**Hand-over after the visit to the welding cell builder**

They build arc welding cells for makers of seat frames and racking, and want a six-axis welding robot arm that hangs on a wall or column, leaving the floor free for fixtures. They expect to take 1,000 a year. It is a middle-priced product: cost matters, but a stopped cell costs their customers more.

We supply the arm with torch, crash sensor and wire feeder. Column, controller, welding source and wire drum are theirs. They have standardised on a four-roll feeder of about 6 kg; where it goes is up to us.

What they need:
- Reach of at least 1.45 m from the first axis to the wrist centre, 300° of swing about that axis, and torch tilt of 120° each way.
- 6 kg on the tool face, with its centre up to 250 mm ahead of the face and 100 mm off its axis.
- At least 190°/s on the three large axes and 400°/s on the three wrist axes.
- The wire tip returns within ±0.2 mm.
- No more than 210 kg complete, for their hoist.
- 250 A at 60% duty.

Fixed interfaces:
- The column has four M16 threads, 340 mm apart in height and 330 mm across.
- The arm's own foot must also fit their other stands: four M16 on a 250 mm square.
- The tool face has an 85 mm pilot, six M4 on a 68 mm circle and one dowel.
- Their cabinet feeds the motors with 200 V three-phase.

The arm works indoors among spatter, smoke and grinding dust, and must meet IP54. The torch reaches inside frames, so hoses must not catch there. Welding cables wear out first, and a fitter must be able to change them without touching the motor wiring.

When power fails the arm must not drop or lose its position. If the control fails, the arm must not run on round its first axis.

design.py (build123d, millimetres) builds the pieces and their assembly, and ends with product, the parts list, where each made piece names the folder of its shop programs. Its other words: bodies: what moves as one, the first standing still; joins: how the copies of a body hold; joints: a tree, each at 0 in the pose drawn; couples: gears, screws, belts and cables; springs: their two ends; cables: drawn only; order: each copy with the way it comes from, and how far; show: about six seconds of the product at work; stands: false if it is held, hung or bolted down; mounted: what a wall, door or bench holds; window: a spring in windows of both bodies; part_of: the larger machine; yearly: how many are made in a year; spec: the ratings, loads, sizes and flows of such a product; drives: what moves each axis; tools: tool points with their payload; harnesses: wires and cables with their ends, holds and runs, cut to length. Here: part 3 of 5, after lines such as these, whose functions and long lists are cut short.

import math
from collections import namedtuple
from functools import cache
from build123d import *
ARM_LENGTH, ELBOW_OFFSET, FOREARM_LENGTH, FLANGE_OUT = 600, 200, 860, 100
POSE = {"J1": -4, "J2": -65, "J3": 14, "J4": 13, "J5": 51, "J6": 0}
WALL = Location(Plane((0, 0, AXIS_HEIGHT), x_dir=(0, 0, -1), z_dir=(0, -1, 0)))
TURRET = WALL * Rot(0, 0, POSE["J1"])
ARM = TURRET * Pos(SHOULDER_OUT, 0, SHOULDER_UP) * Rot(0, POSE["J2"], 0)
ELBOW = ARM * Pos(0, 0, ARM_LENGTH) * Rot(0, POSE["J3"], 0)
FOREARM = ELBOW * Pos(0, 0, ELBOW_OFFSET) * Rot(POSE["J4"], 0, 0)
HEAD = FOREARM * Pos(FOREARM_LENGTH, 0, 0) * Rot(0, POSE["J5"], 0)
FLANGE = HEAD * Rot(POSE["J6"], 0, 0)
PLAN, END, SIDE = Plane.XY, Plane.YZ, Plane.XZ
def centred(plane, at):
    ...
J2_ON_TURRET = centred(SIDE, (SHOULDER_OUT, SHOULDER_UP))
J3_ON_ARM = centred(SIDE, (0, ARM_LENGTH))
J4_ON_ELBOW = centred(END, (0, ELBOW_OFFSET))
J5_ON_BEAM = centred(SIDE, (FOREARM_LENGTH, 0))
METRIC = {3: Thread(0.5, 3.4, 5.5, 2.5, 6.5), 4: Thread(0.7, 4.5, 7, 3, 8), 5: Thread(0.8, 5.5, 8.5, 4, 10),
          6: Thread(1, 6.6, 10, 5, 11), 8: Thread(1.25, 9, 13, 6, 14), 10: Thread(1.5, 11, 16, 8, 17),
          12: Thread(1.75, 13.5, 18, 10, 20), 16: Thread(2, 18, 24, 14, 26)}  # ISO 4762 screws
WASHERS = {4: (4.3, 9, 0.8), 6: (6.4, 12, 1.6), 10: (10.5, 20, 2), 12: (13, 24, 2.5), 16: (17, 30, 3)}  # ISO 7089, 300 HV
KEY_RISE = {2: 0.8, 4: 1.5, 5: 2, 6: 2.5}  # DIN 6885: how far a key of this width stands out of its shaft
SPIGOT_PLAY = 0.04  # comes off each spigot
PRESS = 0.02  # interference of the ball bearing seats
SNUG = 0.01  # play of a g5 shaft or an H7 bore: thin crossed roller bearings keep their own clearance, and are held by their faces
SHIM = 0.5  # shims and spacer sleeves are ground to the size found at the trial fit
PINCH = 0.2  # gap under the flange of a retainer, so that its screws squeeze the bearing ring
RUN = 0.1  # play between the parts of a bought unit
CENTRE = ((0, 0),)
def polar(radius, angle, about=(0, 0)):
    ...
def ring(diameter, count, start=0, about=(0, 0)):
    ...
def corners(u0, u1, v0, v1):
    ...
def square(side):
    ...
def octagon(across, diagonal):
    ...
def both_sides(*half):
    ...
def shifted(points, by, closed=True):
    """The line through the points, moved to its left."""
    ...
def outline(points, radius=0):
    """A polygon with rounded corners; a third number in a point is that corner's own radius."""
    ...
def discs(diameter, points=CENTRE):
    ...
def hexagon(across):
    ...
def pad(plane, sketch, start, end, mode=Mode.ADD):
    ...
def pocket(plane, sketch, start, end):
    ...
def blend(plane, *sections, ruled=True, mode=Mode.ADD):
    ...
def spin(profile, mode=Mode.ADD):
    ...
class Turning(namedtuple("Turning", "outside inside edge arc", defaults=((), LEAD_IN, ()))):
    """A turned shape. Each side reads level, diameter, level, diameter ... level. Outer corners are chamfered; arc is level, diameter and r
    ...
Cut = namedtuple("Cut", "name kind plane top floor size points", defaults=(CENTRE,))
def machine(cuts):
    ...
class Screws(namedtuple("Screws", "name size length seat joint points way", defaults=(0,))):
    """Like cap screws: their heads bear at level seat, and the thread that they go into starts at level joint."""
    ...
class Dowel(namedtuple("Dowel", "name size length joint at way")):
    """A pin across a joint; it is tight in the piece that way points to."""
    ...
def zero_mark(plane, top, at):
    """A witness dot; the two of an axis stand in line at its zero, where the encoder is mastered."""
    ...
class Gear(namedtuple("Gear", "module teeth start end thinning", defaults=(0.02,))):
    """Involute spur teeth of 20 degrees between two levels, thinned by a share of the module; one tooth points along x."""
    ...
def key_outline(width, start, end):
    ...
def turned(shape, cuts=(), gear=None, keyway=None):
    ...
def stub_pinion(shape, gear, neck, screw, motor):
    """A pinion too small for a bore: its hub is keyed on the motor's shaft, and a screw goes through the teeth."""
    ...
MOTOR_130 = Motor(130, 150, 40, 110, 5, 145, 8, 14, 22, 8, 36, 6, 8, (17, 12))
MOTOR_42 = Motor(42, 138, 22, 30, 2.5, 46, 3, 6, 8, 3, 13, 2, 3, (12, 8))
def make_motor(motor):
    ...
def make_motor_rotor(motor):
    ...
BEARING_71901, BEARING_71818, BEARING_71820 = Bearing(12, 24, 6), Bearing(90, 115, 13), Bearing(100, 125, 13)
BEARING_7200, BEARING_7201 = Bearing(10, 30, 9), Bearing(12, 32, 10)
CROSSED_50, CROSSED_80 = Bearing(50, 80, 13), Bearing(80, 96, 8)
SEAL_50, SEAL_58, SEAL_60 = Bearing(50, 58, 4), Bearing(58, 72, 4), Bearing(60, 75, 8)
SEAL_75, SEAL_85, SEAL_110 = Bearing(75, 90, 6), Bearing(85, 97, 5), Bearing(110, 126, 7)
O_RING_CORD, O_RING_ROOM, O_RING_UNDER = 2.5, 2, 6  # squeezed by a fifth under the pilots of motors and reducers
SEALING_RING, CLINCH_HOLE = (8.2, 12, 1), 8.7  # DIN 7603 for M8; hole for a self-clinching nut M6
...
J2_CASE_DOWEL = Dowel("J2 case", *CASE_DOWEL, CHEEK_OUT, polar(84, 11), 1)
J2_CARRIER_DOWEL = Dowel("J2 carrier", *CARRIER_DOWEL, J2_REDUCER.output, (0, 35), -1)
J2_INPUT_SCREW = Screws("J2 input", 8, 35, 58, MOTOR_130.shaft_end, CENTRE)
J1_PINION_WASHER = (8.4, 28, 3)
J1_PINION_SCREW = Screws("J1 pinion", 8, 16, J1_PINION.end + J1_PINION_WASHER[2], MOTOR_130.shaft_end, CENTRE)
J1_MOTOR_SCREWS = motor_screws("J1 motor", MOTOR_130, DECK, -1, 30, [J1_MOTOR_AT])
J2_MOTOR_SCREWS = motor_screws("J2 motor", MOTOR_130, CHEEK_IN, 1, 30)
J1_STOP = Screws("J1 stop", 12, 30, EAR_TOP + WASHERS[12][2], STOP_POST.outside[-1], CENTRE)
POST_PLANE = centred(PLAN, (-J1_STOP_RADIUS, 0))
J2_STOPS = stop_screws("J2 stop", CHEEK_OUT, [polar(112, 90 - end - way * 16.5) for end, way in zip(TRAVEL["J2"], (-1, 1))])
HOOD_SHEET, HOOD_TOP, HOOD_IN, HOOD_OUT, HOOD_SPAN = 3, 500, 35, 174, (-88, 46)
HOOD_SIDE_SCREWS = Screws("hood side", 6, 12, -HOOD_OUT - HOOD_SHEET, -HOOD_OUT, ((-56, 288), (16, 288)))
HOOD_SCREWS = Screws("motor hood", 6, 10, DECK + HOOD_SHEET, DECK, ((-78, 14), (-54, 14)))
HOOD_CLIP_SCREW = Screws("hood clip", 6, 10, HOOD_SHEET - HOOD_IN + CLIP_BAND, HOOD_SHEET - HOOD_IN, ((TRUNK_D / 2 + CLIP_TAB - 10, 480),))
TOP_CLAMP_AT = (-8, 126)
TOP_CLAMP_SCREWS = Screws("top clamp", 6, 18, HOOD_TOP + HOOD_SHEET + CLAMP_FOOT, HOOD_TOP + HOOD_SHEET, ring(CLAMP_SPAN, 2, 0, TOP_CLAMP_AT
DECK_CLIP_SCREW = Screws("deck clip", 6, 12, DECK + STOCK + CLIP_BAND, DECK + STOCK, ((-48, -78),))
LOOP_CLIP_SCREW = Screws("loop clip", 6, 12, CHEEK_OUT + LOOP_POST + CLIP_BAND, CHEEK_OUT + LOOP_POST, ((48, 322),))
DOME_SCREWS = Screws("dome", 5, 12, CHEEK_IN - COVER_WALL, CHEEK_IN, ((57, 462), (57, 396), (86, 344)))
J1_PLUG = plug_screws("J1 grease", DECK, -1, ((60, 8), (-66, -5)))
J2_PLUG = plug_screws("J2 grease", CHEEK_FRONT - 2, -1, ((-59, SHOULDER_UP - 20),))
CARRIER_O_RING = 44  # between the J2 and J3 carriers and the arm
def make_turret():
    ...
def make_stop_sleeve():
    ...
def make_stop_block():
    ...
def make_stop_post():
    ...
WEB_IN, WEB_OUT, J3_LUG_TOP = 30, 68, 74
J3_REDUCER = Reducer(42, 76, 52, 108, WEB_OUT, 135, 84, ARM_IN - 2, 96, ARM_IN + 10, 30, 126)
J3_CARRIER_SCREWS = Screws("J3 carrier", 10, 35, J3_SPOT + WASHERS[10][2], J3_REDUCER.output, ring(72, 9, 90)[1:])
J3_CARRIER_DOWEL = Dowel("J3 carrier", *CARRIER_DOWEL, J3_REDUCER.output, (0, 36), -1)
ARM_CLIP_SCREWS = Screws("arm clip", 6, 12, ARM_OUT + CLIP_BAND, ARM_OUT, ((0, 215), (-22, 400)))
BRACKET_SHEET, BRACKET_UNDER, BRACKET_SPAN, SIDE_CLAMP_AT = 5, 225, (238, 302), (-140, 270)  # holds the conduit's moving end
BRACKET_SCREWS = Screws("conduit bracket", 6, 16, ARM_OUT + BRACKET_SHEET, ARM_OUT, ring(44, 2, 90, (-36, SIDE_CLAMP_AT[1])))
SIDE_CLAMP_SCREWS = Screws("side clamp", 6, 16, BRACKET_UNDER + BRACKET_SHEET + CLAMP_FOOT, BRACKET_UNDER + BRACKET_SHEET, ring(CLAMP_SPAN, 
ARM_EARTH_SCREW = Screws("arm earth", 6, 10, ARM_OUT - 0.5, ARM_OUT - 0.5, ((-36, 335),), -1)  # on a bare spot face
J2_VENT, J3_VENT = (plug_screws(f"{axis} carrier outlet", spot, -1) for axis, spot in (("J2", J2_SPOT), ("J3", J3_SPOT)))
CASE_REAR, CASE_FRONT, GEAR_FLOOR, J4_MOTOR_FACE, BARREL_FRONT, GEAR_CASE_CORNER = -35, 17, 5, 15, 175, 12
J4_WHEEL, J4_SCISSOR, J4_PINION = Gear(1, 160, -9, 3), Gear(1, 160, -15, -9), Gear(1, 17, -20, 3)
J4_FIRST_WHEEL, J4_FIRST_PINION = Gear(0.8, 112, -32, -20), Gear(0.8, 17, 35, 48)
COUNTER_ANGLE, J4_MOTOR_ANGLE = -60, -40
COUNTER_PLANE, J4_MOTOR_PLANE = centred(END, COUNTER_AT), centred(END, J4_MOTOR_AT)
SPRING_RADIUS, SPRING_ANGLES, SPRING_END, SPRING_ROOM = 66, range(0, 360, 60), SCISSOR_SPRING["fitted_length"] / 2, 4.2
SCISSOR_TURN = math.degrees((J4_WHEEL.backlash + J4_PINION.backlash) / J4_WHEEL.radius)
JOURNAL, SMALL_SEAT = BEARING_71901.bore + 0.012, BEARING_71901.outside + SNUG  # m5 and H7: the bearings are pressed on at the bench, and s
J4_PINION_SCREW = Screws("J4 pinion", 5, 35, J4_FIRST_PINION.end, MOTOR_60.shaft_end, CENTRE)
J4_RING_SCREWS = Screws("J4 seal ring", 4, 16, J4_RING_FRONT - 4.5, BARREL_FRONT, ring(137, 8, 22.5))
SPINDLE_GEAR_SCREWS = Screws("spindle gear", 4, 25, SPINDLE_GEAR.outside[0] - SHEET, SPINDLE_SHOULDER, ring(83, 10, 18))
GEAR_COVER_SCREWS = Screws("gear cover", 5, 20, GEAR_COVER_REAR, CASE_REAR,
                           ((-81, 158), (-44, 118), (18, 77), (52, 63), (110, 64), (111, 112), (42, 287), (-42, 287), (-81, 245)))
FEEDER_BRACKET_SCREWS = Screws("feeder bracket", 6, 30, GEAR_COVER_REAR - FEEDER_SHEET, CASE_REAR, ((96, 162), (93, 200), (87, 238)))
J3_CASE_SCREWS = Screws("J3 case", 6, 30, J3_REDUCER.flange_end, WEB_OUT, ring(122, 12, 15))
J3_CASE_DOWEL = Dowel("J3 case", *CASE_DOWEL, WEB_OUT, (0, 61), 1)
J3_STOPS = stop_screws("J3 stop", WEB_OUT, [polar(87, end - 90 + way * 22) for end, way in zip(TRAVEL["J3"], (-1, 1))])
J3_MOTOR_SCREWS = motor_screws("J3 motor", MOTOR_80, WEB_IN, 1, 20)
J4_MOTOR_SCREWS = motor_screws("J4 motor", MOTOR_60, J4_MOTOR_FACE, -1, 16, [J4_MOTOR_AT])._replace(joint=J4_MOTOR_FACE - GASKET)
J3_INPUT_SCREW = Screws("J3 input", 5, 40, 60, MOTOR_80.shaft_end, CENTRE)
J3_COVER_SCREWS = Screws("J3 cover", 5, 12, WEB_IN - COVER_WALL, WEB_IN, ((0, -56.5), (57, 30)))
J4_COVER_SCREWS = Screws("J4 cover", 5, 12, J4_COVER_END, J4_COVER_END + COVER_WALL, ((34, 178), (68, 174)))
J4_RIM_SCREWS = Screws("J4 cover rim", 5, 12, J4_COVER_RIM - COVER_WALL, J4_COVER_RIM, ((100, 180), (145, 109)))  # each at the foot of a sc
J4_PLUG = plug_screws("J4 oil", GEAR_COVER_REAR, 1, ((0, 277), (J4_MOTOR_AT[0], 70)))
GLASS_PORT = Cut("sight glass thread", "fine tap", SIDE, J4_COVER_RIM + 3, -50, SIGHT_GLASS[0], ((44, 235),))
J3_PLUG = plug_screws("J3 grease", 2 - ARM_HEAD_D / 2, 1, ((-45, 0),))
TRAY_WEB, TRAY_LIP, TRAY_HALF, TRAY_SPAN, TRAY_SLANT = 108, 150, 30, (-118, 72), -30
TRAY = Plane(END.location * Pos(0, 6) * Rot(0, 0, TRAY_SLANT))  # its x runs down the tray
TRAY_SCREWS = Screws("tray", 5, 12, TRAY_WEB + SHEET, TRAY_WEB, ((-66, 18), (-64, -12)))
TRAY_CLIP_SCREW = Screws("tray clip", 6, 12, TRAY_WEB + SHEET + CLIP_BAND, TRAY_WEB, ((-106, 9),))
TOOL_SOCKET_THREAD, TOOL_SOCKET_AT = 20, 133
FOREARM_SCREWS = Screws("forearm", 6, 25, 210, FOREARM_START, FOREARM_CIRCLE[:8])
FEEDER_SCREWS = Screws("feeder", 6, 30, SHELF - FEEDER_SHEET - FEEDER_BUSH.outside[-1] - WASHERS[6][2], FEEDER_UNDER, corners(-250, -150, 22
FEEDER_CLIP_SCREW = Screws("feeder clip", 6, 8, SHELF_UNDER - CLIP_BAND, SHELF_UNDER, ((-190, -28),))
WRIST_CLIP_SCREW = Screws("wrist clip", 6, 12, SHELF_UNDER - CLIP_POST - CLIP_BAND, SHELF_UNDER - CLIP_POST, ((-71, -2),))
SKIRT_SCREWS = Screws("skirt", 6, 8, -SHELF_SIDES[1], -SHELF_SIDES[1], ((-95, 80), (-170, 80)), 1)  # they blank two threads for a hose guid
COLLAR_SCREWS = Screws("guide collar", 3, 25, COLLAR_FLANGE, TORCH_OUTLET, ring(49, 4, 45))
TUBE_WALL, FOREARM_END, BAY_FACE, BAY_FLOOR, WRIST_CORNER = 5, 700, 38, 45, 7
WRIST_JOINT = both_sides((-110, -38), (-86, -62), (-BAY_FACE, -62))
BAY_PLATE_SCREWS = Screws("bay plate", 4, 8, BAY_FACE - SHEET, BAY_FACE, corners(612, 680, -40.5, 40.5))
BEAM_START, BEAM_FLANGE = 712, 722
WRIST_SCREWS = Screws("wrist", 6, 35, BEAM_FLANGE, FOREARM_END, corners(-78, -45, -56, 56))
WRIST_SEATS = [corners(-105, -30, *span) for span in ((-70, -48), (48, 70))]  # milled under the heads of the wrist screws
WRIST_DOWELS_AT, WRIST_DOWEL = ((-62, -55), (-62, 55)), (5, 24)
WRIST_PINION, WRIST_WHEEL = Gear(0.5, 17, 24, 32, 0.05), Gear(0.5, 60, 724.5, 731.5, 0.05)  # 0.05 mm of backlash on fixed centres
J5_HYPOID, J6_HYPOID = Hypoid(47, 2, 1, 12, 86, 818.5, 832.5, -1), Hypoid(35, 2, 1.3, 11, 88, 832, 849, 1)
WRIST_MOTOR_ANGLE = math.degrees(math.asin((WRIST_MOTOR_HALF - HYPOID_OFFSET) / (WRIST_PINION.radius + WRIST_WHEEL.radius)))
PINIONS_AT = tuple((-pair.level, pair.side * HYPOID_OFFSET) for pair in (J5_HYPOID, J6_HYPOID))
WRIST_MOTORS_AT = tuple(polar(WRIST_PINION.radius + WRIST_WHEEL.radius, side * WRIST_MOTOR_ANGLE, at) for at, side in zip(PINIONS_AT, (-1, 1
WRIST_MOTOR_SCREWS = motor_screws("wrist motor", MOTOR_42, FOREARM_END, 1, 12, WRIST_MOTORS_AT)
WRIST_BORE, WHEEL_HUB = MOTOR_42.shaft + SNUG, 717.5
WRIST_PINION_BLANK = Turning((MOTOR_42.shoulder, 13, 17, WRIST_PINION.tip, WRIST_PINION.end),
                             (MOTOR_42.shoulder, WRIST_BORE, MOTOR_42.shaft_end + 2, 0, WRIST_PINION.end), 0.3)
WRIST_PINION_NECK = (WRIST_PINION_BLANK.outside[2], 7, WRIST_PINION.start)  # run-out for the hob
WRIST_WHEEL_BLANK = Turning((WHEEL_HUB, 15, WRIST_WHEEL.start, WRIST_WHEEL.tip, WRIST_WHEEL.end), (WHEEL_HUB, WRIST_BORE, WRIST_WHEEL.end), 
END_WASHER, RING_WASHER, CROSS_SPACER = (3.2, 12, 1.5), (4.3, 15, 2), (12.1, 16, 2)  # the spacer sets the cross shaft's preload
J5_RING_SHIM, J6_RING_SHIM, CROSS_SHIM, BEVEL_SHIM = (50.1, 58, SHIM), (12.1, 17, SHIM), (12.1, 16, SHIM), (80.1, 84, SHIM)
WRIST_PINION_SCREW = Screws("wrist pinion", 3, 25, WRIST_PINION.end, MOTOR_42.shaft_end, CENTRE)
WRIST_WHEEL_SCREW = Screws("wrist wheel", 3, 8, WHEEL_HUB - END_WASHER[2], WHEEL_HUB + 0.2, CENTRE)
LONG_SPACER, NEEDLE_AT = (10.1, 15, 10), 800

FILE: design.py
PINION_BEARINGS = (WRIST_WHEEL.end + LONG_SPACER[2], WRIST_WHEEL.end + LONG_SPACER[2] + BEARING_7200.width)
SPUR_FLOOR, PINION_SHOULDER = PINION_BEARINGS[0] + PINCH, PINION_BEARINGS[1] + BEARING_7200.width
KEEPER, KEEPER_SHEET = both_sides((-103.5, -37, 12), (-67, -37)), 5  # takes the hypoid pinions' thrust
KEEPER_SCREWS = Screws("bearing keeper", 4, 16, PINION_BEARINGS[0] - KEEPER_SHEET, SPUR_FLOOR, ((-98, 0), (-74.5, 0), *both_sides((-73, -32))))
BEAM_IN, BEAM_OUT, BEAM_END_D, RING_ROOM_D, J5_BEARING, J5_WALL = 60 + PINCH, 100, 100, 86, 59, 75
J5_BEARING_END = J5_BEARING + CROSSED_50.width
BEAM_ROWS = ((BEAM_FLANGE - 1, 46, 42, 109), (750, 44, 50, 109), (785, 38, 61, 106), (815, 36, 61, 104), (FOREARM_LENGTH, 46, 61, 99))  # x, half height, sides
HUB_IN, HUB_OUT, HUB_D, HUB_FLANGE, HUB_END = 27, 47, 104, 52.5, 69
CROSS_BEARINGS, CROSS_SEAT = (HUB_OUT, HUB_OUT + BEARING_7201.width + CROSS_SPACER[2]), BEARING_7201.outside - PRESS
CROSS_END = CROSS_BEARINGS[1] + BEARING_7201.width
J5_HUB = Turning((HUB_OUT - 2, RING_ROOM_D - SPIGOT_PLAY, HUB_OUT, HUB_D - 1, HUB_FLANGE, SEAL_58.bore, J5_BEARING, CROSSED_50.bore - SNUG, HUB_END),
                 (HUB_OUT - 2, CROSS_SEAT, HUB_OUT + BEARING_7201.width, 27, CROSS_BEARINGS[1], CROSS_SEAT, HUB_END))
J5_SEAL_RING = Turning((53, BEAM_END_D, BEAM_IN - PINCH),
                       (53, SEAL_58.outside, 53 + SEAL_58.width + 0.5, 69, J5_BEARING, CROSSED_50.outside + SPIGOT_PLAY, BEAM_IN - PINCH), 0.3)
J5_RING_SCREWS = Screws("J5 seal ring", 3, 12, 56.2, BEAM_IN, ring(90, 12, 15))
# The J5 ring is centred in the bearing's bore and screwed down solid on the hub. The hub shim is chosen with the ring shim, to pinch the
# bearing by 0.01 mm at most
J5_RING_FOOT, J5_RING_WEB, J5_GEAR_CIRCLE, HUB_SHIM = HUB_END + SHIM, 78.5, 42, (33, 49.5)
J5_GEAR_SCREWS = Screws("J5 ring gear", 4, 12, J5_RING_WEB - 4.2, HUB_END, ring(J5_GEAR_CIRCLE, 6))
RING_DOWEL = (4, 10)
RING_DOWELS = [Dowel("J5 ring", *RING_DOWEL, HUB_END, at, -1) for at in ring(J5_GEAR_CIRCLE, 2, 90)]
J5_RING_GEAR = Turning((J5_RING_FOOT, CROSSED_50.bore - SNUG, J5_BEARING_END + SHIM, J5_RING_SHIM[1], J5_WALL + 0.5, 82, J5_HYPOID.ring_top),
                       (J5_RING_FOOT, 23, J5_RING_WEB, 66, J5_HYPOID.ring_top), 0.3)
J5_GEAR_CUTS = (J5_GEAR_SCREWS.counterbores(J5_RING_WEB), J5_GEAR_SCREWS.holes(), RING_DOWELS[0].hole(free=True), RING_DOWELS[1].slot())
J6_RING_GEAR = Turning((CROSS_END + SHIM, J6_RING_SHIM[1], 72, 22, 79, 56, J6_HYPOID.ring_top), (CROSS_END + SHIM, 10, 82, 43, J6_HYPOID.ring_top), 0.3)
J6_GEAR_SCREW = Screws("J6 ring gear", 4, 10, 82 + RING_WASHER[2], 81.8, CENTRE)
SERRATION = tuple(polar((5.05, 5.95)[k % 2], 6 * k) for k in range(60))  # DIN 5481 10 x 12
SERRATED_BORE = Cut("serration", "pocket", PLAN, CROSS_END, J6_RING_GEAR.outside[-1], 0, shifted(SERRATION, -0.005))
WRIST_COVER = Turning((BEAM_OUT - 2, RING_ROOM_D - SPIGOT_PLAY, BEAM_OUT, BEAM_END_D, 105, 84, 109), edge=1)
WRIST_COVER_SCREWS = Screws("wrist cover", 3, 12, 105, BEAM_OUT, ring(93, 8))
# Spur room, hypoid room and mitre room have two plugs each: oil goes in at the lower until it shows at the upper, and drains at the lower
WRIST_PLUG = plug_screws("wrist oil", WRIST_COVER.outside[-1], -1, ring(68, 2, 90))
SPUR_PORTS = [oil_ports("spur room", PLAN, side * 46, side * 36, ((732, -88),)) for side in (1, -1)]
MOTOR_PLATE_CUTS = (
    Cut("motor seats", "seat", END, FOREARM_END, FOREARM_END + MOTOR_42.pilot_high + O_RING_ROOM, MOTOR_42.pilot, WRIST_MOTORS_AT),
    Cut("pinion passages", "bore", END, FOREARM_END + MOTOR_42.pilot_high + O_RING_ROOM, BEAM_START, 20, WRIST_MOTORS_AT),
    WRIST_MOTOR_SCREWS.tapped(END), WRIST_SCREWS.holes(END, FOREARM_END, BEAM_START),
    Cut("dowel holes", "ream through", END, FOREARM_END, BEAM_START, 5, WRIST_DOWELS_AT),
)
BEAM_CUTS = (
    Cut("rear face", "face", END, BEAM_START - STOCK, BEAM_START, 0, corners(-114, -34, -66, 66)),
    Cut("spur gear room", "pocket", END, BEAM_START, SPUR_FLOOR, 12, corners(-104.5, -57, -38, 38)),
    Cut("pinion bearing seats", "seat", END, SPUR_FLOOR, PINION_SHOULDER, BEARING_7200.outside + SNUG, PINIONS_AT),
    Cut("shank reliefs", "bore", END, PINION_SHOULDER, NEEDLE_AT, NEEDLE_BEARING_OD + 1, PINIONS_AT),
    Cut("needle bearing seats", "deep seat", END, NEEDLE_AT, NEEDLE_AT + NEEDLE_BEARING_L, NEEDLE_BEARING_OD - 2 * PRESS, PINIONS_AT),
    Cut("pinion passages", "drill", END, NEEDLE_AT + NEEDLE_BEARING_L, 830, 18, PINIONS_AT), KEEPER_SCREWS.tapped(END),
    *(Cut("screw seats", "back strip", END, BEAM_FLANGE, BEAM_FLANGE + 2 * STOCK, 0, strip) for strip in WRIST_SEATS),
    WRIST_SCREWS.holes(END, BEAM_START, BEAM_FLANGE), Cut("dowel holes", "ream through", END, BEAM_START, BEAM_FLANGE, 5.02, WRIST_DOWELS_AT),
    Cut("cover face", "spot", J5_ON_BEAM, BEAM_OUT + 2 * STOCK, BEAM_OUT, BEAM_END_D + 3),
    Cut("ring gear room", "seat", J5_ON_BEAM, BEAM_OUT, J5_WALL, RING_ROOM_D), WRIST_COVER_SCREWS.tapped(J5_ON_BEAM),
    Cut("seal ring face", "spot", J5_ON_BEAM, BEAM_IN - STOCK, BEAM_IN, BEAM_END_D + 3),
    Cut("J5 bearing seat", "seat", J5_ON_BEAM, BEAM_IN, J5_BEARING_END, CROSSED_50.outside + SNUG), J5_RING_SCREWS.tapped(J5_ON_BEAM),
    Cut("J5 bearing shoulder", "bore", J5_ON_BEAM, J5_BEARING_END, J5_WALL + 0.5, CROSSED_50.outside - 8),
)
BEAM_JIG_CUTS = (*SPUR_PORTS, zero_mark(PLAN, BEAM_END_D / 2, (FOREARM_LENGTH, -65)))


def make_motor_plate():
    with BuildPart() as plate:
        pad(END, outline(WRIST_JOINT, WRIST_CORNER), FOREARM_END, BEAM_START)
        machine(MOTOR_PLATE_CUTS)
    return plate.part


@cache
def beam_casting():
    with BuildPart() as beam:
        pad(END, outline(WRIST_JOINT, WRIST_CORNER), BEAM_START - STOCK, BEAM_FLANGE + STOCK)
        blend(END, *((x, outline(corners(-far, -near, -h, h), 14)) for x, h, near, far in BEAM_ROWS))
        pad(J5_ON_BEAM, discs(BEAM_END_D), BEAM_IN - STOCK, BEAM_OUT + STOCK)
        pocket(J5_ON_BEAM, discs(RING_ROOM_D - 2 * STOCK), J5_WALL + STOCK, BEAM_OUT + 2 * STOCK)
        pocket(J5_ON_BEAM, discs(66), BEAM_IN - STOCK, BEAM_OUT)
    return beam.part


def make_wrist_beam():
    return machined(beam_casting(), BEAM_CUTS + BEAM_JIG_CUTS)


def make_bearing_keeper():
    with BuildPart() as keeper:
        pad(END, outline(KEEPER, 3) - discs(BEARING_7200.outside - 6, PINIONS_AT), KEEPER_SCREWS.seat, PINION_BEARINGS[0])
        machine([KEEPER_SCREWS.holes(END)])
    return keeper.part


def make_wrist_pinion():
    return stub_pinion(WRIST_PINION_BLANK, WRIST_PINION, WRIST_PINION_NECK, WRIST_PINION_SCREW, MOTOR_42)


def make_wrist_wheel():
    return turned(WRIST_WHEEL_BLANK, gear=WRIST_WHEEL, keyway=(MOTOR_42.shaft, MOTOR_42.key))


def make_hypoid_pinion(pair):
    shank = (WRIST_WHEEL_SCREW.joint, 8, WRIST_WHEEL.end + 0.2, BEARING_7200.bore + 0.012, PINION_SHOULDER, NEEDLE_BEARING_BORE, 816, pair.head, pair.end)
    with BuildPart() as groove:
        with BuildLine():
            Helix(pair.lead, pair.lead, pair.pitch_radius, lefthand=pair.side > 0)
        with BuildSketch(SIDE):
            add(outline(both_sides(*((r, pair.half_tooth(r) - pair.pitch / 2) for r in (pair.pitch_radius - pair.module, pair.pitch_radius + pair.module)))))
        sweep(is_frenet=True)
    with BuildPart() as pinion:
        spin(Turning(shank, edge=0.3).profile())
        pad(END, key_outline(MOTOR_42.key, WHEEL_HUB + 1, WRIST_WHEEL.end - 1), 2.5, 4 + KEY_RISE[MOTOR_42.key])
        for turn in range(math.ceil((pair.end - pair.start) / pair.lead + 0.5)):
            for start in range(pair.starts):
                add(Pos(0, 0, pair.start + turn * pair.lead) * Rot(0, 0, (180 + 360 * start) / pair.starts) * groove.part, mode=Mode.SUBTRACT)
        machine([WRIST_WHEEL_SCREW.tapped()])
    return pinion.part


def make_hypoid_ring(pair, shape, *cuts):
    inner, outer, root = shape.inside[-2] / 2 - 0.3, shape.outside[-2] / 2 + 0.5, pair.level - pair.pitch_radius - 0.9 * pair.module
    with BuildPart() as gap:
        for level in (root, (root + pair.ring_top) / 2, pair.ring_top + 0.05):
            with BuildSketch(PLAN.offset(level)):
                with BuildLine():
                    drive, coast = [[pair.ring_flank(inner + (outer - inner) * k / 4, level, way) for k in range(5)] for way in (-1, 1)]
                    Spline(*drive)
                    Line(drive[-1], coast[-1])
                    Spline(*coast[::-1])
                    Line(coast[0], drive[0])
                make_face()
        loft()
    with BuildPart() as gear:
        add(turned(shape, cuts))
        with PolarLocations(0, pair.teeth):
            add(gap.part, mode=Mode.SUBTRACT)
    return gear.part


J5_RING_CUTS = (J5_RING_SCREWS.counterbores(J5_SEAL_RING.outside[0]), J5_RING_SCREWS.holes())
WRIST_COVER_CUTS = (WRIST_COVER_SCREWS.holes(), WRIST_PLUG.tapped(through=WRIST_COVER.outside[0]))
HUB_SCREWS = Screws("head", 4, 25, HUB_IN, HUB_OUT, tuple(polar(47.5, 180 + 40 * k) for k in (-2.5, -1.5, -0.5, 0.5, 1.5, 2.5)))
# Beside the J6 drum two screws go the other way, from the hub into the head, and keep the oil joint shut under the tool's moment
HUB_FRONT_SCREWS = Screws("head front", 3, 8, HUB_FLANGE - 3.2, HUB_OUT, both_sides(polar(47, 30)))
J5_HUB_CUTS = (HUB_SCREWS.tapped(through=HUB_FLANGE), HUB_FRONT_SCREWS.counterbores(HUB_FLANGE), HUB_FRONT_SCREWS.holes(), J5_GEAR_SCREWS.tapped(),
               *(dowel.hole() for dowel in RING_DOWELS))


def make_j5_hub():
    return turned(J5_HUB, J5_HUB_CUTS)


def make_hub_shim():
    holes = discs(METRIC[J5_GEAR_SCREWS.size].clearance, [*J5_GEAR_SCREWS.points, *(dowel.at for dowel in RING_DOWELS)])
    with BuildPart() as shim:
        pad(PLAN, discs(HUB_SHIM[1]) - discs(HUB_SHIM[0]) - holes, HUB_END, J5_RING_FOOT)
    return shim.part


def make_j5_seal_ring():
    return turned(J5_SEAL_RING, J5_RING_CUTS)


def make_wrist_cover():
    return turned(WRIST_COVER, WRIST_COVER_CUTS)


# ---------------------------------------------------------------- wrist head and J6
HEAD_FLATS, HEAD_TOP, HEAD_FLOOR, J6_BEARING, CAP_START, CAP_END = 108, 22, 31, 54, 64, 72
HEAD_END = CAP_START - PINCH
HEAD_OUTLINE, HEAD_CORNER, HEAD_DRUM, HEAD_COLLAR = octagon(HEAD_FLATS, HEAD_FLATS), 6, 96, 49
J6_BEARING_END = J6_BEARING + CROSSED_80.width
BEVEL_MODULE, BEVEL_TEETH, BEVEL_FACE = 2, 40, 0.85  # mitre pair; the teeth end at this share of the cone
BACK_CONE = Gear(BEVEL_MODULE, BEVEL_TEETH * math.sqrt(2), 0, 0, 0.01)  # the teeth at the heel; the pair is shimmed to 0.04 mm of backlash
LINER_D, PASSAGE, LINER_END, LINER_O_RING_AT = SEAL_50.bore, 46, 80, J6_BEARING + 4
J6_CAP = Turning((J6_BEARING_END, CROSSED_80.outside - SPIGOT_PLAY, CAP_START, 118, CAP_END), (J6_BEARING_END, 91, CAP_END - SEAL_85.width, SEAL_85.outside, CAP_END))
J6_CAP_SCREWS = Screws("J6 cap", 4, 16, CAP_END, HEAD_END, ring(106, 8, 22.5))
TOOL_FLANGE = Turning((J6_BEARING + PINCH, CROSSED_80.bore - SNUG, J6_BEARING_END, SEAL_85.bore, FLANGE_OUT),
                      (J6_BEARING + PINCH, 56 + SPIGOT_PLAY, LINER_O_RING_AT, LINER_D + 2.4, LINER_O_RING_AT + 2, LINER_D, LINER_END, PASSAGE, FLANGE_OUT))
# The liner is the oil room's inner wall: steel, pressed into the flange behind an O-ring, and running in a lip seal in the head
LINER_START = HEAD_TOP + 4
LINER = Turning((LINER_START, LINER_D + 0.03, LINER_END), (LINER_START, PASSAGE, LINER_END), 0.8)
# The torch conduit bends over a plastic bell mouth on the head, which is narrower than the turning liner and covers its rim
BELL_TOP, BELL_D, BELL_BORE, BELL_FLAT = HEAD_TOP - 7, 84, PASSAGE - 0.5, corners(-60, 0.5 - HUB_IN, -50, 50)
BELL_MOUTH = Turning((BELL_TOP, BELL_D, HEAD_TOP, LINER_D + 0.9, LINER_START - 1), (BELL_TOP, BELL_BORE, LINER_START - 1), 0.3, (BELL_TOP, BELL_BORE, 9))
BELL_SCREWS = Screws("bell mouth", 3, 8, HEAD_TOP - 3.5, HEAD_TOP, tuple(polar(36.5, angle) for angle in (-110, 0, 110)))
BELL_CUTS = (BELL_SCREWS.counterbores(BELL_TOP), Cut("flat", "pocket", PLAN, BELL_TOP, HEAD_TOP + 0.1, 9, BELL_FLAT))
LINER_O_RING = (LINER_D, 1.5)
BEVEL_SCREWS = Screws("bevel ring", 4, 20, 67, J6_BEARING, ring(68, 6))
TOOL_SCREWS = Screws("tool", 4, 16, FLANGE_OUT + 8, FLANGE_OUT, ring(68, 6, 30))  # the tool face: 85 pilot, six M4 on 68, one dowel
TOOL_DOWEL_AT, TOOL_DOWEL = (polar(36, 15),), (4, 10)
FLANGE_CUTS = (BEVEL_SCREWS.counterbores(FLANGE_OUT), BEVEL_SCREWS.holes(), TOOL_SCREWS.tapped(),
               Cut("dowel hole", "ream", PLAN, FLANGE_OUT, FLANGE_OUT - 6, 4, TOOL_DOWEL_AT))
CAP_MARK, FLANGE_MARK = zero_mark(SIDE, -HEAD_FLATS / 2, (0, CAP_END - 4)), zero_mark(SIDE, -SEAL_85.bore / 2, (0, CAP_END + 3))
HEAD_BACK = corners(-56, HEAD_TOP, -60, 60)  # milled: it sets how far the head's screws reach toward the J5 seal ring
HEAD_CUTS = (
    Cut("cap face", "face", END, HEAD_END + STOCK, HEAD_END, 0, square(HEAD_FLATS + 4)),
    Cut("J6 bearing seat", "seat", END, HEAD_END, J6_BEARING, CROSSED_80.outside + SNUG),
    Cut("bevel ring room", "bore", END, J6_BEARING, HEAD_FLOOR, RING_ROOM_D + 1), J6_CAP_SCREWS.tapped(END),
    Cut("hub face", "spot", SIDE, HEAD_FLATS / 2, HUB_OUT, HUB_D + 1),
    Cut("bevel pinion room", "seat", SIDE, HUB_OUT, HEAD_FLOOR, RING_ROOM_D), HUB_SCREWS.holes(SIDE, HUB_OUT, HUB_IN - STOCK),
    HUB_FRONT_SCREWS.tapped(SIDE),
    Cut("liner seal seat", "seat", END, HEAD_FLOOR, HEAD_FLOOR - SEAL_50.width, SEAL_50.outside),
    Cut("liner passage", "bore", END, HEAD_FLOOR - SEAL_50.width, HEAD_TOP - 0.5, LINER_D + 1),
    Cut("bell mouth seat", "pocket", SIDE, -BELL_D / 2, HUB_IN - STOCK, 11, corners(-2, HEAD_TOP, -56, 56)),
    Cut("screw seats", "pocket", SIDE, HUB_IN - STOCK, HUB_IN, 11, HEAD_BACK),
)
LUG_FACE = -48
LUG_SCREWS = Screws("head lug", 5, 8, LUG_FACE, LUG_FACE, both_sides((46, -38)), 1)  # they blank two threads for the user's hose guide
MITRE_PORTS = [oil_ports("mitre room", PLAN.rotated((0, angle, 0)), HUB_D / 2, RING_ROOM_D / 2 - 1, ((0, -36.5),)) for angle in (-10, -170)]
HEAD_JIG_CUTS = (LUG_SCREWS.tapped(SIDE), BELL_SCREWS.tapped(END), *MITRE_PORTS, zero_mark(PLAN, HUB_D / 2, (0, 5 - HUB_OUT)))


@cache
def head_casting():
    with BuildPart() as head:
        pad(END, discs(HEAD_DRUM), HEAD_TOP, HEAD_COLLAR)
        fillet(head.faces().sort_by(Axis.X)[0].edges(), 5)
        pad(END, outline(HEAD_OUTLINE, HEAD_CORNER), HEAD_COLLAR, HEAD_END + STOCK)
        pad(END, discs(BELL_D), HEAD_TOP - STOCK, HEAD_TOP)
        pad(SIDE, discs(HUB_D), HUB_IN, HUB_OUT + STOCK)
        pad(SIDE, discs(HUB_D) & outline(HEAD_BACK), HUB_IN - STOCK, HUB_IN)
        pad(SIDE, discs(13, LUG_SCREWS.points), -15, LUG_FACE)
        pocket(SIDE, discs(RING_ROOM_D - 2 * STOCK), HEAD_FLOOR + STOCK, HEAD_FLATS)
        pocket(END, discs(RING_ROOM_D - 2 * STOCK + 1), HEAD_FLOOR + STOCK, HEAD_END + STOCK)
        pocket(END, discs(LINER_D - 2 * STOCK), HEAD_TOP - STOCK, HEAD_END)
    return head.part


def make_wrist_head():
    return machined(head_casting(), HEAD_CUTS + HEAD_JIG_CUTS)


def mitre_wheel(back):
    """Toothed cone of a mitre gear with its apex at the origin; back is the rest of its section, from the rim inward."""
    radius, m = BEVEL_MODULE * BEVEL_TEETH / 2, BEVEL_MODULE
    heel = Plane((radius, 0, radius), x_dir=(1, 0, -1), z_dir=(1, 0, 1))
    flanks = [[BACK_CONE.flank(BACK_CONE.radius + k * m / 2, side) - Vector(BACK_CONE.radius, 0) for k in range(-3, 3)] for side in (1, -1)]
    with BuildPart() as tooth:
        for share in (1, BEVEL_FACE):
            left, right = ([p * share for p in flank] for flank in flanks)
            with BuildSketch(heel.offset((share - 1) * BACK_CONE.radius)):
                with BuildLine():
                    Spline(*left)
                    Line(left[-1], right[-1])
                    Spline(*right[::-1])
                    Line(right[0], left[0])
                make_face()
        loft(ruled=True)
    root = heel.from_local_coords((-1.25 * m, 0, 0))
    with BuildPart() as wheel:
        spin(((root.X * (BEVEL_FACE - 0.01), root.Z * (BEVEL_FACE - 0.01)), (root.X * 1.02, root.Z * 1.02), *back, (back[-1][0], root.Z * (BEVEL_FACE - 0.01))))
        with PolarLocations(0, BEVEL_TEETH):
            add(tooth.part)
    return wheel.part


def make_bevel_pinion():
    with BuildPart() as pinion:
        add(mitre_wheel(((39, 44.5), (8, 44.5), (8, HUB_OUT - SHIM), (JOURNAL / 2, HUB_OUT - SHIM), (JOURNAL / 2, CROSS_END - 0.5), (0, CROSS_END - 0.5))))
        pad(PLAN, outline(SERRATION), CROSS_END - 0.5, J6_GEAR_SCREW.joint)
        machine([J6_GEAR_SCREW.tapped()])
    return pinion.part


def make_bevel_ring():
    with BuildPart() as gear:
        shim_seat = ((BEVEL_SHIM[1] / 2, J6_BEARING - SHIM), (CROSSED_80.bore / 2 - 0.1, J6_BEARING - SHIM), (CROSSED_80.bore / 2 - 0.1, J6_BEARING))
        add(mitre_wheel(((BEVEL_SHIM[1] / 2, 46), *shim_seat, (28, J6_BEARING), (28, LINER_O_RING_AT - RUN), (LINER_D / 2 + 0.2, LINER_O_RING_AT - RUN))))
        machine([BEVEL_SCREWS.tapped()])
    return gear.part


def make_j6_cap():
    with BuildPart() as cap:
        add(turned(J6_CAP, [J6_CAP_SCREWS.holes(), CAP_MARK]))
        pad(PLAN, outline(HEAD_OUTLINE, HEAD_CORNER), J6_BEARING_END, CAP_END, Mode.INTERSECT)
    return cap.part


def make_tool_flange():
    return turned(TOOL_FLANGE, (*FLANGE_CUTS, FLANGE_MARK))


def make_bell_mouth():
    return turned(BELL_MOUTH, (*BELL_CUTS, BELL_SCREWS.holes()))


def make_wrist_liner():
    return turned(LINER)


# ---------------------------------------------------------------- torch
ADAPTER_D, ADAPTER_END, SENSOR_START, SENSOR_END, TORCH_THREAD = 106, 184, 190, 246, 60
ADAPTER = Turning((77, ADAPTER_D, ADAPTER_END), (77, SEAL_85.bore + SPIGOT_PLAY, FLANGE_OUT, PASSAGE, TOOL_SCREWS.seat, 78, ADAPTER_END), 1)
TORCH_INSULATOR = Turning((ADAPTER_END - 3, 77.9, ADAPTER_END, ADAPTER_D, SENSOR_START), (ADAPTER_END - 3, 70.1, SENSOR_START))
SENSOR_CIRCLE, BUSH_SEAT, BUSH_FLOOR = 88, SENSOR_START + 7, 2
SENSOR_SCREWS = Screws("shock sensor", 4, 25, BUSH_SEAT + BUSH_FLOOR + WASHERS[4][2], ADAPTER_END, ring(SENSOR_CIRCLE, 6, 20))
SCREW_BUSH = Turning((-6.5, 5.9, 0, 10.8, 7), (-6.5, 4.1, BUSH_FLOOR, 9.2, 7), 0)  # keeps screw and washer from bridging the insulator
SENSOR_DOWEL = Dowel("shock sensor", 4, 20, (ADAPTER_END + SENSOR_START) / 2, polar(SENSOR_CIRCLE / 2, 50), -1)  # insulating; the torch fits one way only
INSULATOR_CUTS = (SENSOR_SCREWS.holes(top=SENSOR_START), SENSOR_DOWEL.hole(free=True)._replace(kind="ream through", top=SENSOR_START, floor=ADAPTER_END))
ADAPTER_CUTS = (TOOL_SCREWS.holes(PLAN, FLANGE_OUT, TOOL_SCREWS.seat), SENSOR_SCREWS.tapped(),
                SENSOR_DOWEL.hole()._replace(top=ADAPTER_END, size=SENSOR_DOWEL.size - 0.03),
                Cut("dowel hole", "ream through", PLAN, FLANGE_OUT, TOOL_SCREWS.seat, 4.02, TOOL_DOWEL_AT))
SENSOR = Turning((SENSOR_START - 4, 70, SENSOR_START, 98, SENSOR_END), (SENSOR_START - 4, PASSAGE, SENSOR_END - 14, TORCH_THREAD, SENSOR_END), 1)
SENSOR_SET_SCREWS, SHELL_SCREW = ((34, (212, 224)), (52, (228,))), Plane(Rot(0, 0, 76) * centred(END, (0, 274)).location)
NECK_START, NECK_D, NECK_STRAIGHT, NECK_BEND, NECK_RADIUS, NECK_TURN = 460, 19, 106, 22, 80, -170
# The neck plugs into the body on a key, and a union nut draws its collar home
NECK_SHANK, NECK_TAIL, NECK_SEAT, NECK_COLLAR, NUT_LONG, NUT_THREAD, NECK_KEY = 16, -20, -8, -4, 23, 22, corners(7, 9.3, -1.5, 1.5)
TIP_THREAD, NOZZLE_THREAD, NOZZLE_START, NOZZLE_GRIP = 14, 20, 3, 14
BODY_END = NECK_START + NECK_SEAT
TORCH_BODY = Turning((SENSOR_END - 12, TORCH_THREAD, SENSOR_END, 96, 254, 88, 257, 92, 264, 84, 284, 80, 287, 82, 294, 64, 338, 58, 342, 60, 354, 56, 390,
                      35, 417, 30, 434, NUT_THREAD, BODY_END), (SENSOR_END - 12, 6, NECK_START + NECK_TAIL - 1, NECK_SHANK, BODY_END), 1)
INCH_BUTTON = Plane(Rot(0, 0, 115) * centred(END, (0, 318)).location)
NECK_END = Pos(NECK_RADIUS, 0, NECK_STRAIGHT) * Rot(0, NECK_BEND, 0) * Pos(-NECK_RADIUS, 0, 0)
NOZZLE_LONG = 66


def make_torch_adapter():
    return turned(ADAPTER, ADAPTER_CUTS)


def make_torch_insulator():
    return turned(TORCH_INSULATOR, INSULATOR_CUTS)


def make_shock_sensor():
    with BuildPart() as sensor:
        spin(SENSOR.profile())
        machine([SENSOR_SCREWS.holes()._replace(size=6), SENSOR_SCREWS.counterbores(SENSOR_END)._replace(floor=BUSH_SEAT, size=11), SENSOR_DOWEL.hole(free=True)])
        for angle, levels in SENSOR_SET_SCREWS:
            pocket(Plane(Rot(0, 0, angle) * END.location), discs(5, [(0, level) for level in levels]), 46, 50)
    return sensor.part


def make_screw_bush():
    return turned(SCREW_BUSH)


def make_torch_body():
    with BuildPart() as body:
        spin(TORCH_BODY.profile())
        pocket(PLAN.rotated((0, 0, NECK_TURN)), outline(shifted(NECK_KEY, -0.01)), NECK_START + NECK_TAIL, BODY_END)
        pocket(SHELL_SCREW, discs(8) - discs(METRIC[3].head) + hexagon(METRIC[3].key), 39, 43)
        pad(INCH_BUTTON, discs(26), 24, 50)
        pad(INCH_BUTTON, discs(16), 50, 55)
        guard = Plane(INCH_BUTTON.location * END.location)
        pad(guard, outline(corners(-30, 0, 30, 58), 13) - outline(corners(-26, -4, 34, 54), 9), -2, 2)
    return body.part


def make_torch_neck():
    with BuildPart() as neck:
        spin(Turning((NECK_TAIL, NECK_SHANK - SPIGOT_PLAY, NECK_SEAT, 20.8, NECK_COLLAR, NECK_D, NECK_STRAIGHT), (NECK_TAIL, 6, NECK_STRAIGHT), 0).profile())
        pad(PLAN, outline(NECK_KEY), NECK_TAIL + 2, NECK_SEAT)
        revolve(PLAN.offset(NECK_STRAIGHT) * (discs(NECK_D) - discs(6)), axis=Axis((NECK_RADIUS, 0, NECK_STRAIGHT), (0, 1, 0)), revolution_arc=NECK_BEND)
        add(NECK_END * turned(Turning((0, TIP_THREAD, NOZZLE_GRIP, 11, 36, 7, NOZZLE_LONG - 2), (0, 6, 30, 1.4, NOZZLE_LONG - 2), 0)))  # tip holder and tip
        pocket(Plane(NECK_END * END.location), discs(3, [(0, 24)]), -8, 8)  # gas ports
    return neck.part


def make_neck_nut():
    return turned(Turning((-NUT_LONG, 28, 0), (-NUT_LONG, NUT_THREAD, NECK_COLLAR, NECK_D + 0.2, 0), 0.3))


def make_nozzle_insulator():
    return turned(Turning((0, 24, NOZZLE_START, NOZZLE_THREAD, NOZZLE_GRIP), (0, TIP_THREAD, NOZZLE_GRIP), 0))


def make_gas_nozzle():
    bore = NOZZLE_THREAD / 2
    with BuildPart() as nozzle:
        spin(((bore, NOZZLE_START), (12, NOZZLE_START), (12, 5), (11.4, 6), (12.5, 8), (12.5, 42), (9, NOZZLE_LONG), (7.5, NOZZLE_LONG), (bore, 42)))
    return nozzle.part


# ---------------------------------------------------------------- where things sit
def on(link, plane=PLAN, level=0, at=(0, 0), turn=0, flip=False):
    """The place of a piece whose own z stands on a sketch plane of a link."""
    return link * plane.location * Pos(*at, level) * Rot(0, 0, turn) * Rot(180 * flip, 0, 0)


def in_port(link, port):
    return on(link, port.plane, port.top, port.points[0], flip=port.floor > port.top)


J2_FIXED, J2_MOVING, J3_FIXED, J3_MOVING = on(TURRET, J2_ON_TURRET), on(ARM, SIDE), on(ARM, J3_ON_ARM), on(ELBOW, SIDE)
J4_FIXED, J4_MOVING, J5_FIXED, J5_MOVING = on(ELBOW, J4_ON_ELBOW), on(FOREARM, END), on(FOREARM, J5_ON_BEAM), on(HEAD, SIDE)
J6_FIXED, J6_MOVING = on(HEAD, END), on(FLANGE, END)
J1_MOTOR = on(TURRET, J1_MOTOR_PLANE, DECK, turn=180, flip=True)
J1_ROTOR = on(TURRET, J1_MOTOR_PLANE, DECK, turn=J1_PINION.meshing(J1_WHEEL, 0, J1_MOTOR_ANGLE), flip=True)
J2_MOTOR = on(TURRET, J2_ON_TURRET, CHEEK_IN, turn=-90)
J3_MOTOR = on(ELBOW, SIDE, WEB_IN, turn=180)
COUNTER_TURN = J4_PINION.meshing(J4_WHEEL, POSE["J4"] + SCISSOR_TURN / 2, COUNTER_ANGLE)
SCISSOR_SPRINGS = [on(J4_MOVING * Rot(0, 0, angle), SIDE, -SPRING_END, (SPRING_RADIUS, J4_WHEEL.start)) for angle in SPRING_ANGLES]
COUNTER = on(ELBOW, COUNTER_PLANE, turn=COUNTER_TURN)
J4_MOTOR = on(ELBOW, J4_MOTOR_PLANE, J4_MOTOR_FACE, turn=-90, flip=True)
J4_ROTOR = on(ELBOW, J4_MOTOR_PLANE, J4_MOTOR_FACE, turn=J4_FIRST_PINION.meshing(J4_FIRST_WHEEL, COUNTER_TURN, J4_MOTOR_ANGLE), flip=True)
CROSS_TURN = 180 / BEVEL_TEETH
CROSS_SHAFT = on(HEAD, SIDE, turn=CROSS_TURN)
SHAFT_TURNS = (J5_HYPOID.ratio * POSE["J5"], J6_HYPOID.ratio * (POSE["J5"] - CROSS_TURN))
WRIST_SHAFTS = [on(FOREARM, END, at=at, turn=turn) for at, turn in zip(PINIONS_AT, SHAFT_TURNS)]
WRIST_MOTORS = [on(FOREARM, END, FOREARM_END, at, 90) for at in WRIST_MOTORS_AT]
WRIST_ROTORS = [on(FOREARM, END, FOREARM_END, at, WRIST_PINION.meshing(WRIST_WHEEL, turn, side * WRIST_MOTOR_ANGLE))
                for at, turn, side in zip(WRIST_MOTORS_AT, SHAFT_TURNS, (-1, 1))]
SMALL_BEARINGS = [COUNTER * Pos(0, 0, GEAR_FLOOR), COUNTER * Pos(0, 0, CASE_REAR - BEARING_71901.width)]
TAIL_BEARINGS = [shaft * Pos(0, 0, x) for shaft in WRIST_SHAFTS for x in PINION_BEARINGS]
STOPS = [frame * place for frame, stops in ((J2_FIXED, J2_STOPS), (J3_MOVING, J3_STOPS)) for place in stops.places(stops.joint + STOP_SUNK)]

J1_POST, GLASS = on(TURRET, POST_PLANE), in_port(ELBOW, GLASS_PORT)
OIL_PLUGS = [in_port(link, port) for link, ports in ((FOREARM, SPUR_PORTS), (HEAD, MITRE_PORTS)) for port in ports]
CASE_DOWELS = ((TURRET, J1_CASE_DOWEL), (J2_FIXED, J2_CASE_DOWEL), (J3_MOVING, J3_CASE_DOWEL))
CARRIER_DOWELS = ((WALL, J1_CARRIER_DOWEL), (J2_MOVING, J2_CARRIER_DOWEL), (J3_FIXED, J3_CARRIER_DOWEL))
BOARD = on(WALL, BOARD_PLANE, BOARD_UNDER)
MAIN_PANEL = on(WALL, END, BOX_FACE, MAIN_SOCKET, flip=True)
WELD_PANEL, GAS_PANEL, FEEDER_PANEL = (on(WALL, END, BOX_FACE, at, flip=True) for at, _ in PANEL_SOCKETS)
TOOL_PANEL = on(on(ELBOW, TRAY), END, TRAY_SPAN[1] + 3 * SHEET, (0, TOOL_SOCKET_AT))
BEHIND_PANEL, BEHIND_TRAY = Pos(0, 0, -BOX_PANEL - 3), Pos(0, 0, -SHEET - 3)
BASE_CLIP, BASE_WELD_CLIP = (on(WALL, PLAN, BASE_CLIP_SCREWS.joint, at, turn, flip=True) for at, turn in zip(BASE_POSTS, (90, -90)))
HOOD_CLIP = on(TURRET, SIDE, HOOD_CLIP_SCREW.joint, HOOD_CLIP_SCREW.points[0])
DECK_CLIP = on(TURRET, PLAN, DECK_CLIP_SCREW.joint, DECK_CLIP_SCREW.points[0])
LOOP_CLIP = on(TURRET, SIDE, LOOP_CLIP_SCREW.joint, LOOP_CLIP_SCREW.points[0], -30)
LOW_CLIP, HIGH_CLIP = (on(ARM, SIDE, ARM_OUT, at, turn) for at, turn in zip(ARM_CLIP_SCREWS.points, (0, 180)))
TRAY_CLIP = on(ELBOW, TRAY, TRAY_WEB + SHEET, TRAY_CLIP_SCREW.points[0], 90)
WRIST_CLIP, WELD_CLIP = (on(ELBOW, PLAN, kit.joint, kit.points[0], turn, flip=True) for kit, turn in ((WRIST_CLIP_SCREW, 90), (FEEDER_CLIP_SCREW, -90)))
TOP_CLAMP = on(TURRET, PLAN, TOP_CLAMP_SCREWS.joint, TOP_CLAMP_AT)
SIDE_CLAMP = on(ARM, SIDE, SIDE_CLAMP_SCREWS.joint, SIDE_CLAMP_AT)
CLINCH_NUTS = [on(TURRET, SIDE, -HOOD_IN, HOOD_CLIP_SCREW.points[0], flip=True), *(on(TURRET, PLAN, HOOD_TOP - HOOD_SHEET, at, flip=True) for at in TOP_CLAMP_SCREWS.points)]
CARRIER_FACES = [J2_MOVING * Pos(0, 0, J2_REDUCER.output), J3_FIXED * Pos(0, 0, J3_REDUCER.output)]
ABOVE, BELOW = Pos(0, 0, O_RING_ROOM / 2), Pos(0, 0, -O_RING_ROOM / 2)  # an O-ring on its face
NECK = J6_MOVING * Pos(0, 0, NECK_START) * Rot(0, 0, NECK_TURN)

# Every set of screws, with the body that carries it and the frame in which its levels count.
SCREWED = {
    "base": [(WALL, WALL_BOLTS, FOOT_BOLTS, BASE_STOP, J1_CARRIER_SCREWS, PIPE_SCREWS, BASE_CLIP_SCREWS, EARTH_SCREW),
             (on(WALL, END), BOX_SCREWS), (on(WALL, SIDE), BATTERY_SCREWS), (on(WALL, BOARD_PLANE), BOARD_SCREWS), (MAIN_PANEL, MAIN_SOCKET_SCREWS)],
    "J1 centre gear": [(TURRET, CENTRE_GEAR_SCREWS)],
    "J1 rotor": [(J1_ROTOR, J1_PINION_SCREW)],
    "turret": [(TURRET, J1_CASE_SCREWS, J1_MOTOR_SCREWS, J1_PLUG, HOOD_SCREWS, TOP_CLAMP_SCREWS, DECK_CLIP_SCREW), (J1_POST, J1_STOP),
               (J2_FIXED, J2_CASE_SCREWS, J2_MOTOR_SCREWS, J2_STOPS), (on(TURRET, END), J2_PLUG),
               (on(TURRET, SIDE), HOOD_SIDE_SCREWS, HOOD_CLIP_SCREW, LOOP_CLIP_SCREW, DOME_SCREWS)],
    "J2 rotor": [(J2_MOTOR, J2_INPUT_SCREW)],
    "upper arm": [(J2_MOVING, J2_CARRIER_SCREWS, J2_VENT, ARM_CLIP_SCREWS, BRACKET_SCREWS, SIDE_CLAMP_SCREWS, ARM_EARTH_SCREW),
                  (J3_FIXED, J3_CARRIER_SCREWS, J3_VENT)],
    "J3 rotor": [(J3_MOTOR, J3_INPUT_SCREW)],
    "J4 rotor": [(J4_ROTOR, J4_PINION_SCREW)],
    "elbow": [(J3_MOVING, J3_CASE_SCREWS, J3_MOTOR_SCREWS, J3_STOPS, J3_COVER_SCREWS, J4_COVER_SCREWS, J4_RIM_SCREWS), (J4_FIXED, J4_RING_SCREWS, COLLAR_SCREWS),
              (on(ELBOW, END), GEAR_COVER_SCREWS, FEEDER_BRACKET_SCREWS, J4_MOTOR_SCREWS, J3_PLUG, J4_PLUG), (on(ELBOW, TRAY), TRAY_SCREWS, TRAY_CLIP_SCREW),
              (ELBOW, FEEDER_SCREWS, FEEDER_CLIP_SCREW, WRIST_CLIP_SCREW), (J3_MOVING, SKIRT_SCREWS)],
    "forearm": [(J4_MOVING, SPINDLE_GEAR_SCREWS, FOREARM_SCREWS, WRIST_SCREWS, WRIST_MOTOR_SCREWS, KEEPER_SCREWS),
                (on(FOREARM, SIDE), BAY_PLATE_SCREWS), (J5_FIXED, J5_RING_SCREWS, WRIST_COVER_SCREWS, WRIST_PLUG)],
    **{f"{axis} rotor": [(place, WRIST_PINION_SCREW._replace(name=f"{axis} spur pinion"))] for axis, place in zip(("J5", "J6"), WRIST_ROTORS)},
    **{f"{axis} pinion": [(place, WRIST_WHEEL_SCREW._replace(name=f"{axis} spur wheel"))] for axis, place in zip(("J5", "J6"), WRIST_SHAFTS)},
    "head": [(J5_MOVING, HUB_SCREWS, HUB_FRONT_SCREWS, J5_GEAR_SCREWS, LUG_SCREWS), (J6_FIXED, J6_CAP_SCREWS, BELL_SCREWS)],
    "J6 cross shaft": [(CROSS_SHAFT, J6_GEAR_SCREW)],
    "flange": [(J6_MOVING, BEVEL_SCREWS, TOOL_SCREWS, SENSOR_SCREWS)],
}
Screw = namedtuple("Screw", "copy piece kit body place")
SCREWS = []
for carrier_body, frames in SCREWED.items():
    for frame, *kits in frames:
        for kit in kits:
            piece = f"Screw M{kit.size}x{kit.length}"
            for spot in kit.places():
                SCREWS.append(Screw(f"{piece}-{sum(s.piece == piece for s in SCREWS) + 1}", piece, kit, carrier_body, frame * spot))
PLUGS = [screw for screw in SCREWS if screw.kit.name.endswith("plug")]


def cap_screws(size, length):
    return [s.place * make_cap_screw(size, length) for s in SCREWS if (s.kit.size, s.kit.length) == (size, length)]


def up(level):
    return Pos(0, 0, level)


def washers(frame, kit):
    """A plain washer under the head of each screw."""
    return [frame * place * up(-WASHERS[kit.size][2]) * make_washer(*WASHERS[kit.size]) for place in kit.places()]


if __name__ == "__main__":
    assembly = Compound(children=[
        WALL * make_wall_plate(),  # Wall plate-1
        WALL * make_base(),  # Base-1
        *washers(WALL, FOOT_BOLTS),  # Foot washer
        on(WALL, END, LID_SEAT) * make_gasket(*GASKETS["Box gasket"]),  # Box gasket-1
        on(WALL, SIDE, LID_SEAT) * make_gasket(*GASKETS["Battery gasket"]),  # Battery gasket-1
        WALL * make_connector_box(),  # Connector box-1
        MAIN_PANEL * make_main_socket(),  # Main socket-1
        WELD_PANEL * make_panel_socket(20),  # Welding socket-1
        GAS_PANEL * make_panel_socket(14),  # Gas union-1
        FEEDER_PANEL * make_panel_socket(20),  # Feeder socket-1
        TOOL_PANEL * make_panel_socket(20),  # Tool socket-1
        *[place * make_panel_nut(20) for place in (WELD_PANEL * BEHIND_PANEL, FEEDER_PANEL * BEHIND_PANEL, TOOL_PANEL * BEHIND_TRAY)],  # Socket nut
        GAS_PANEL * BEHIND_PANEL * make_panel_nut(14),  # Union nut-1
        WALL * make_battery_cover(),  # Battery cover-1
        *[BOARD * Pos(*at, -BOARD_POST) * make_washer(3, BOARD_POST_HOLE, BOARD_POST) for at in BOARD_HOLES],  # Board post
        BOARD * make_battery_board(),  # Battery board-1
        *[on(WALL, PLAN, J1_UNDER, at, flip=True) * make_standoff(6, BASE_POST_LONG) for at in BASE_POSTS],  # Harness post
        WALL * make_stop_block(),  # Stop block-1
        J1_POST * make_stop_post(),  # Stop post-1
        *washers(J1_POST, J1_STOP),  # Stop washer
        WALL * make_cable_pipe(),  # Cable pipe-1
        WALL * make_j1_carrier(),  # J1 reducer carrier-1
        WALL * up(J1_UNDER) * ABOVE * make_o_ring(SEAL_60.bore, O_RING_CORD),  # Pipe O-ring-1
        WALL * up(J1_SEAT) * ABOVE * make_o_ring(J1_CARRIER_O_RING, O_RING_CORD),  # J1 carrier O-ring-1
        TURRET * up(TURRET_UNDER) * BELOW * make_o_ring(J1_PILOT, O_RING_CORD),  # J1 case O-ring-1
        J2_FIXED * up(J2_REDUCER.pilot_start) * BELOW * make_o_ring(J2_REDUCER.pilot - O_RING_UNDER, O_RING_CORD),  # J2 case O-ring-1
        J3_MOVING * up(J3_REDUCER.pilot_start) * BELOW * make_o_ring(J3_REDUCER.pilot - O_RING_UNDER, O_RING_CORD),  # J3 case O-ring-1
        *[place * BELOW * make_o_ring(CARRIER_O_RING, O_RING_CORD) for place in CARRIER_FACES],  # Carrier O-ring
        *[s.place * up(-SEALING_RING[2]) * make_washer(*SEALING_RING) for s in PLUGS],  # Sealing ring
        TURRET * make_j1_case(),  # J1 reducer case-1
        TURRET * make_j1_sleeve(),  # J1 reducer input-1
        TURRET * make_centre_gear(),  # Centre gear-1
        TURRET * make_turret(),  # Turret-1
        on(TURRET, PLAN, GEAR_ROOM + SEAL_60.width + 1, flip=True) * make_lip_seal(SEAL_60),  # Pipe seal-1
        *[place * make_motor(MOTOR_130) for place in (J1_MOTOR, J2_MOTOR)],  # Shoulder motor
        *[place * make_motor_rotor(MOTOR_130) for place in (J1_ROTOR, J2_MOTOR)],  # Shoulder rotor
        *[place * up(MOTOR_130.pilot_high + O_RING_ROOM / 2) * make_o_ring(MOTOR_130.pilot - O_RING_UNDER, O_RING_CORD) for place in (J1_MOTOR, J2_MOTOR)],  # Shoulder O-ring
        J1_ROTOR * make_j1_pinion(),  # J1 pinion-1
        J1_ROTOR * up(J1_PINION.end) * make_washer(*J1_PINION_WASHER),  # Pinion washer-1
        *[place * make_stop_sleeve() for place in STOPS],  # Stop sleeve
        *[place * make_washer(*BUFFER) for place in STOPS],  # Stop buffer
        *[frame * dowel.place() * make_dowel(*CASE_DOWEL) for frame, dowel in CASE_DOWELS],  # Case dowel
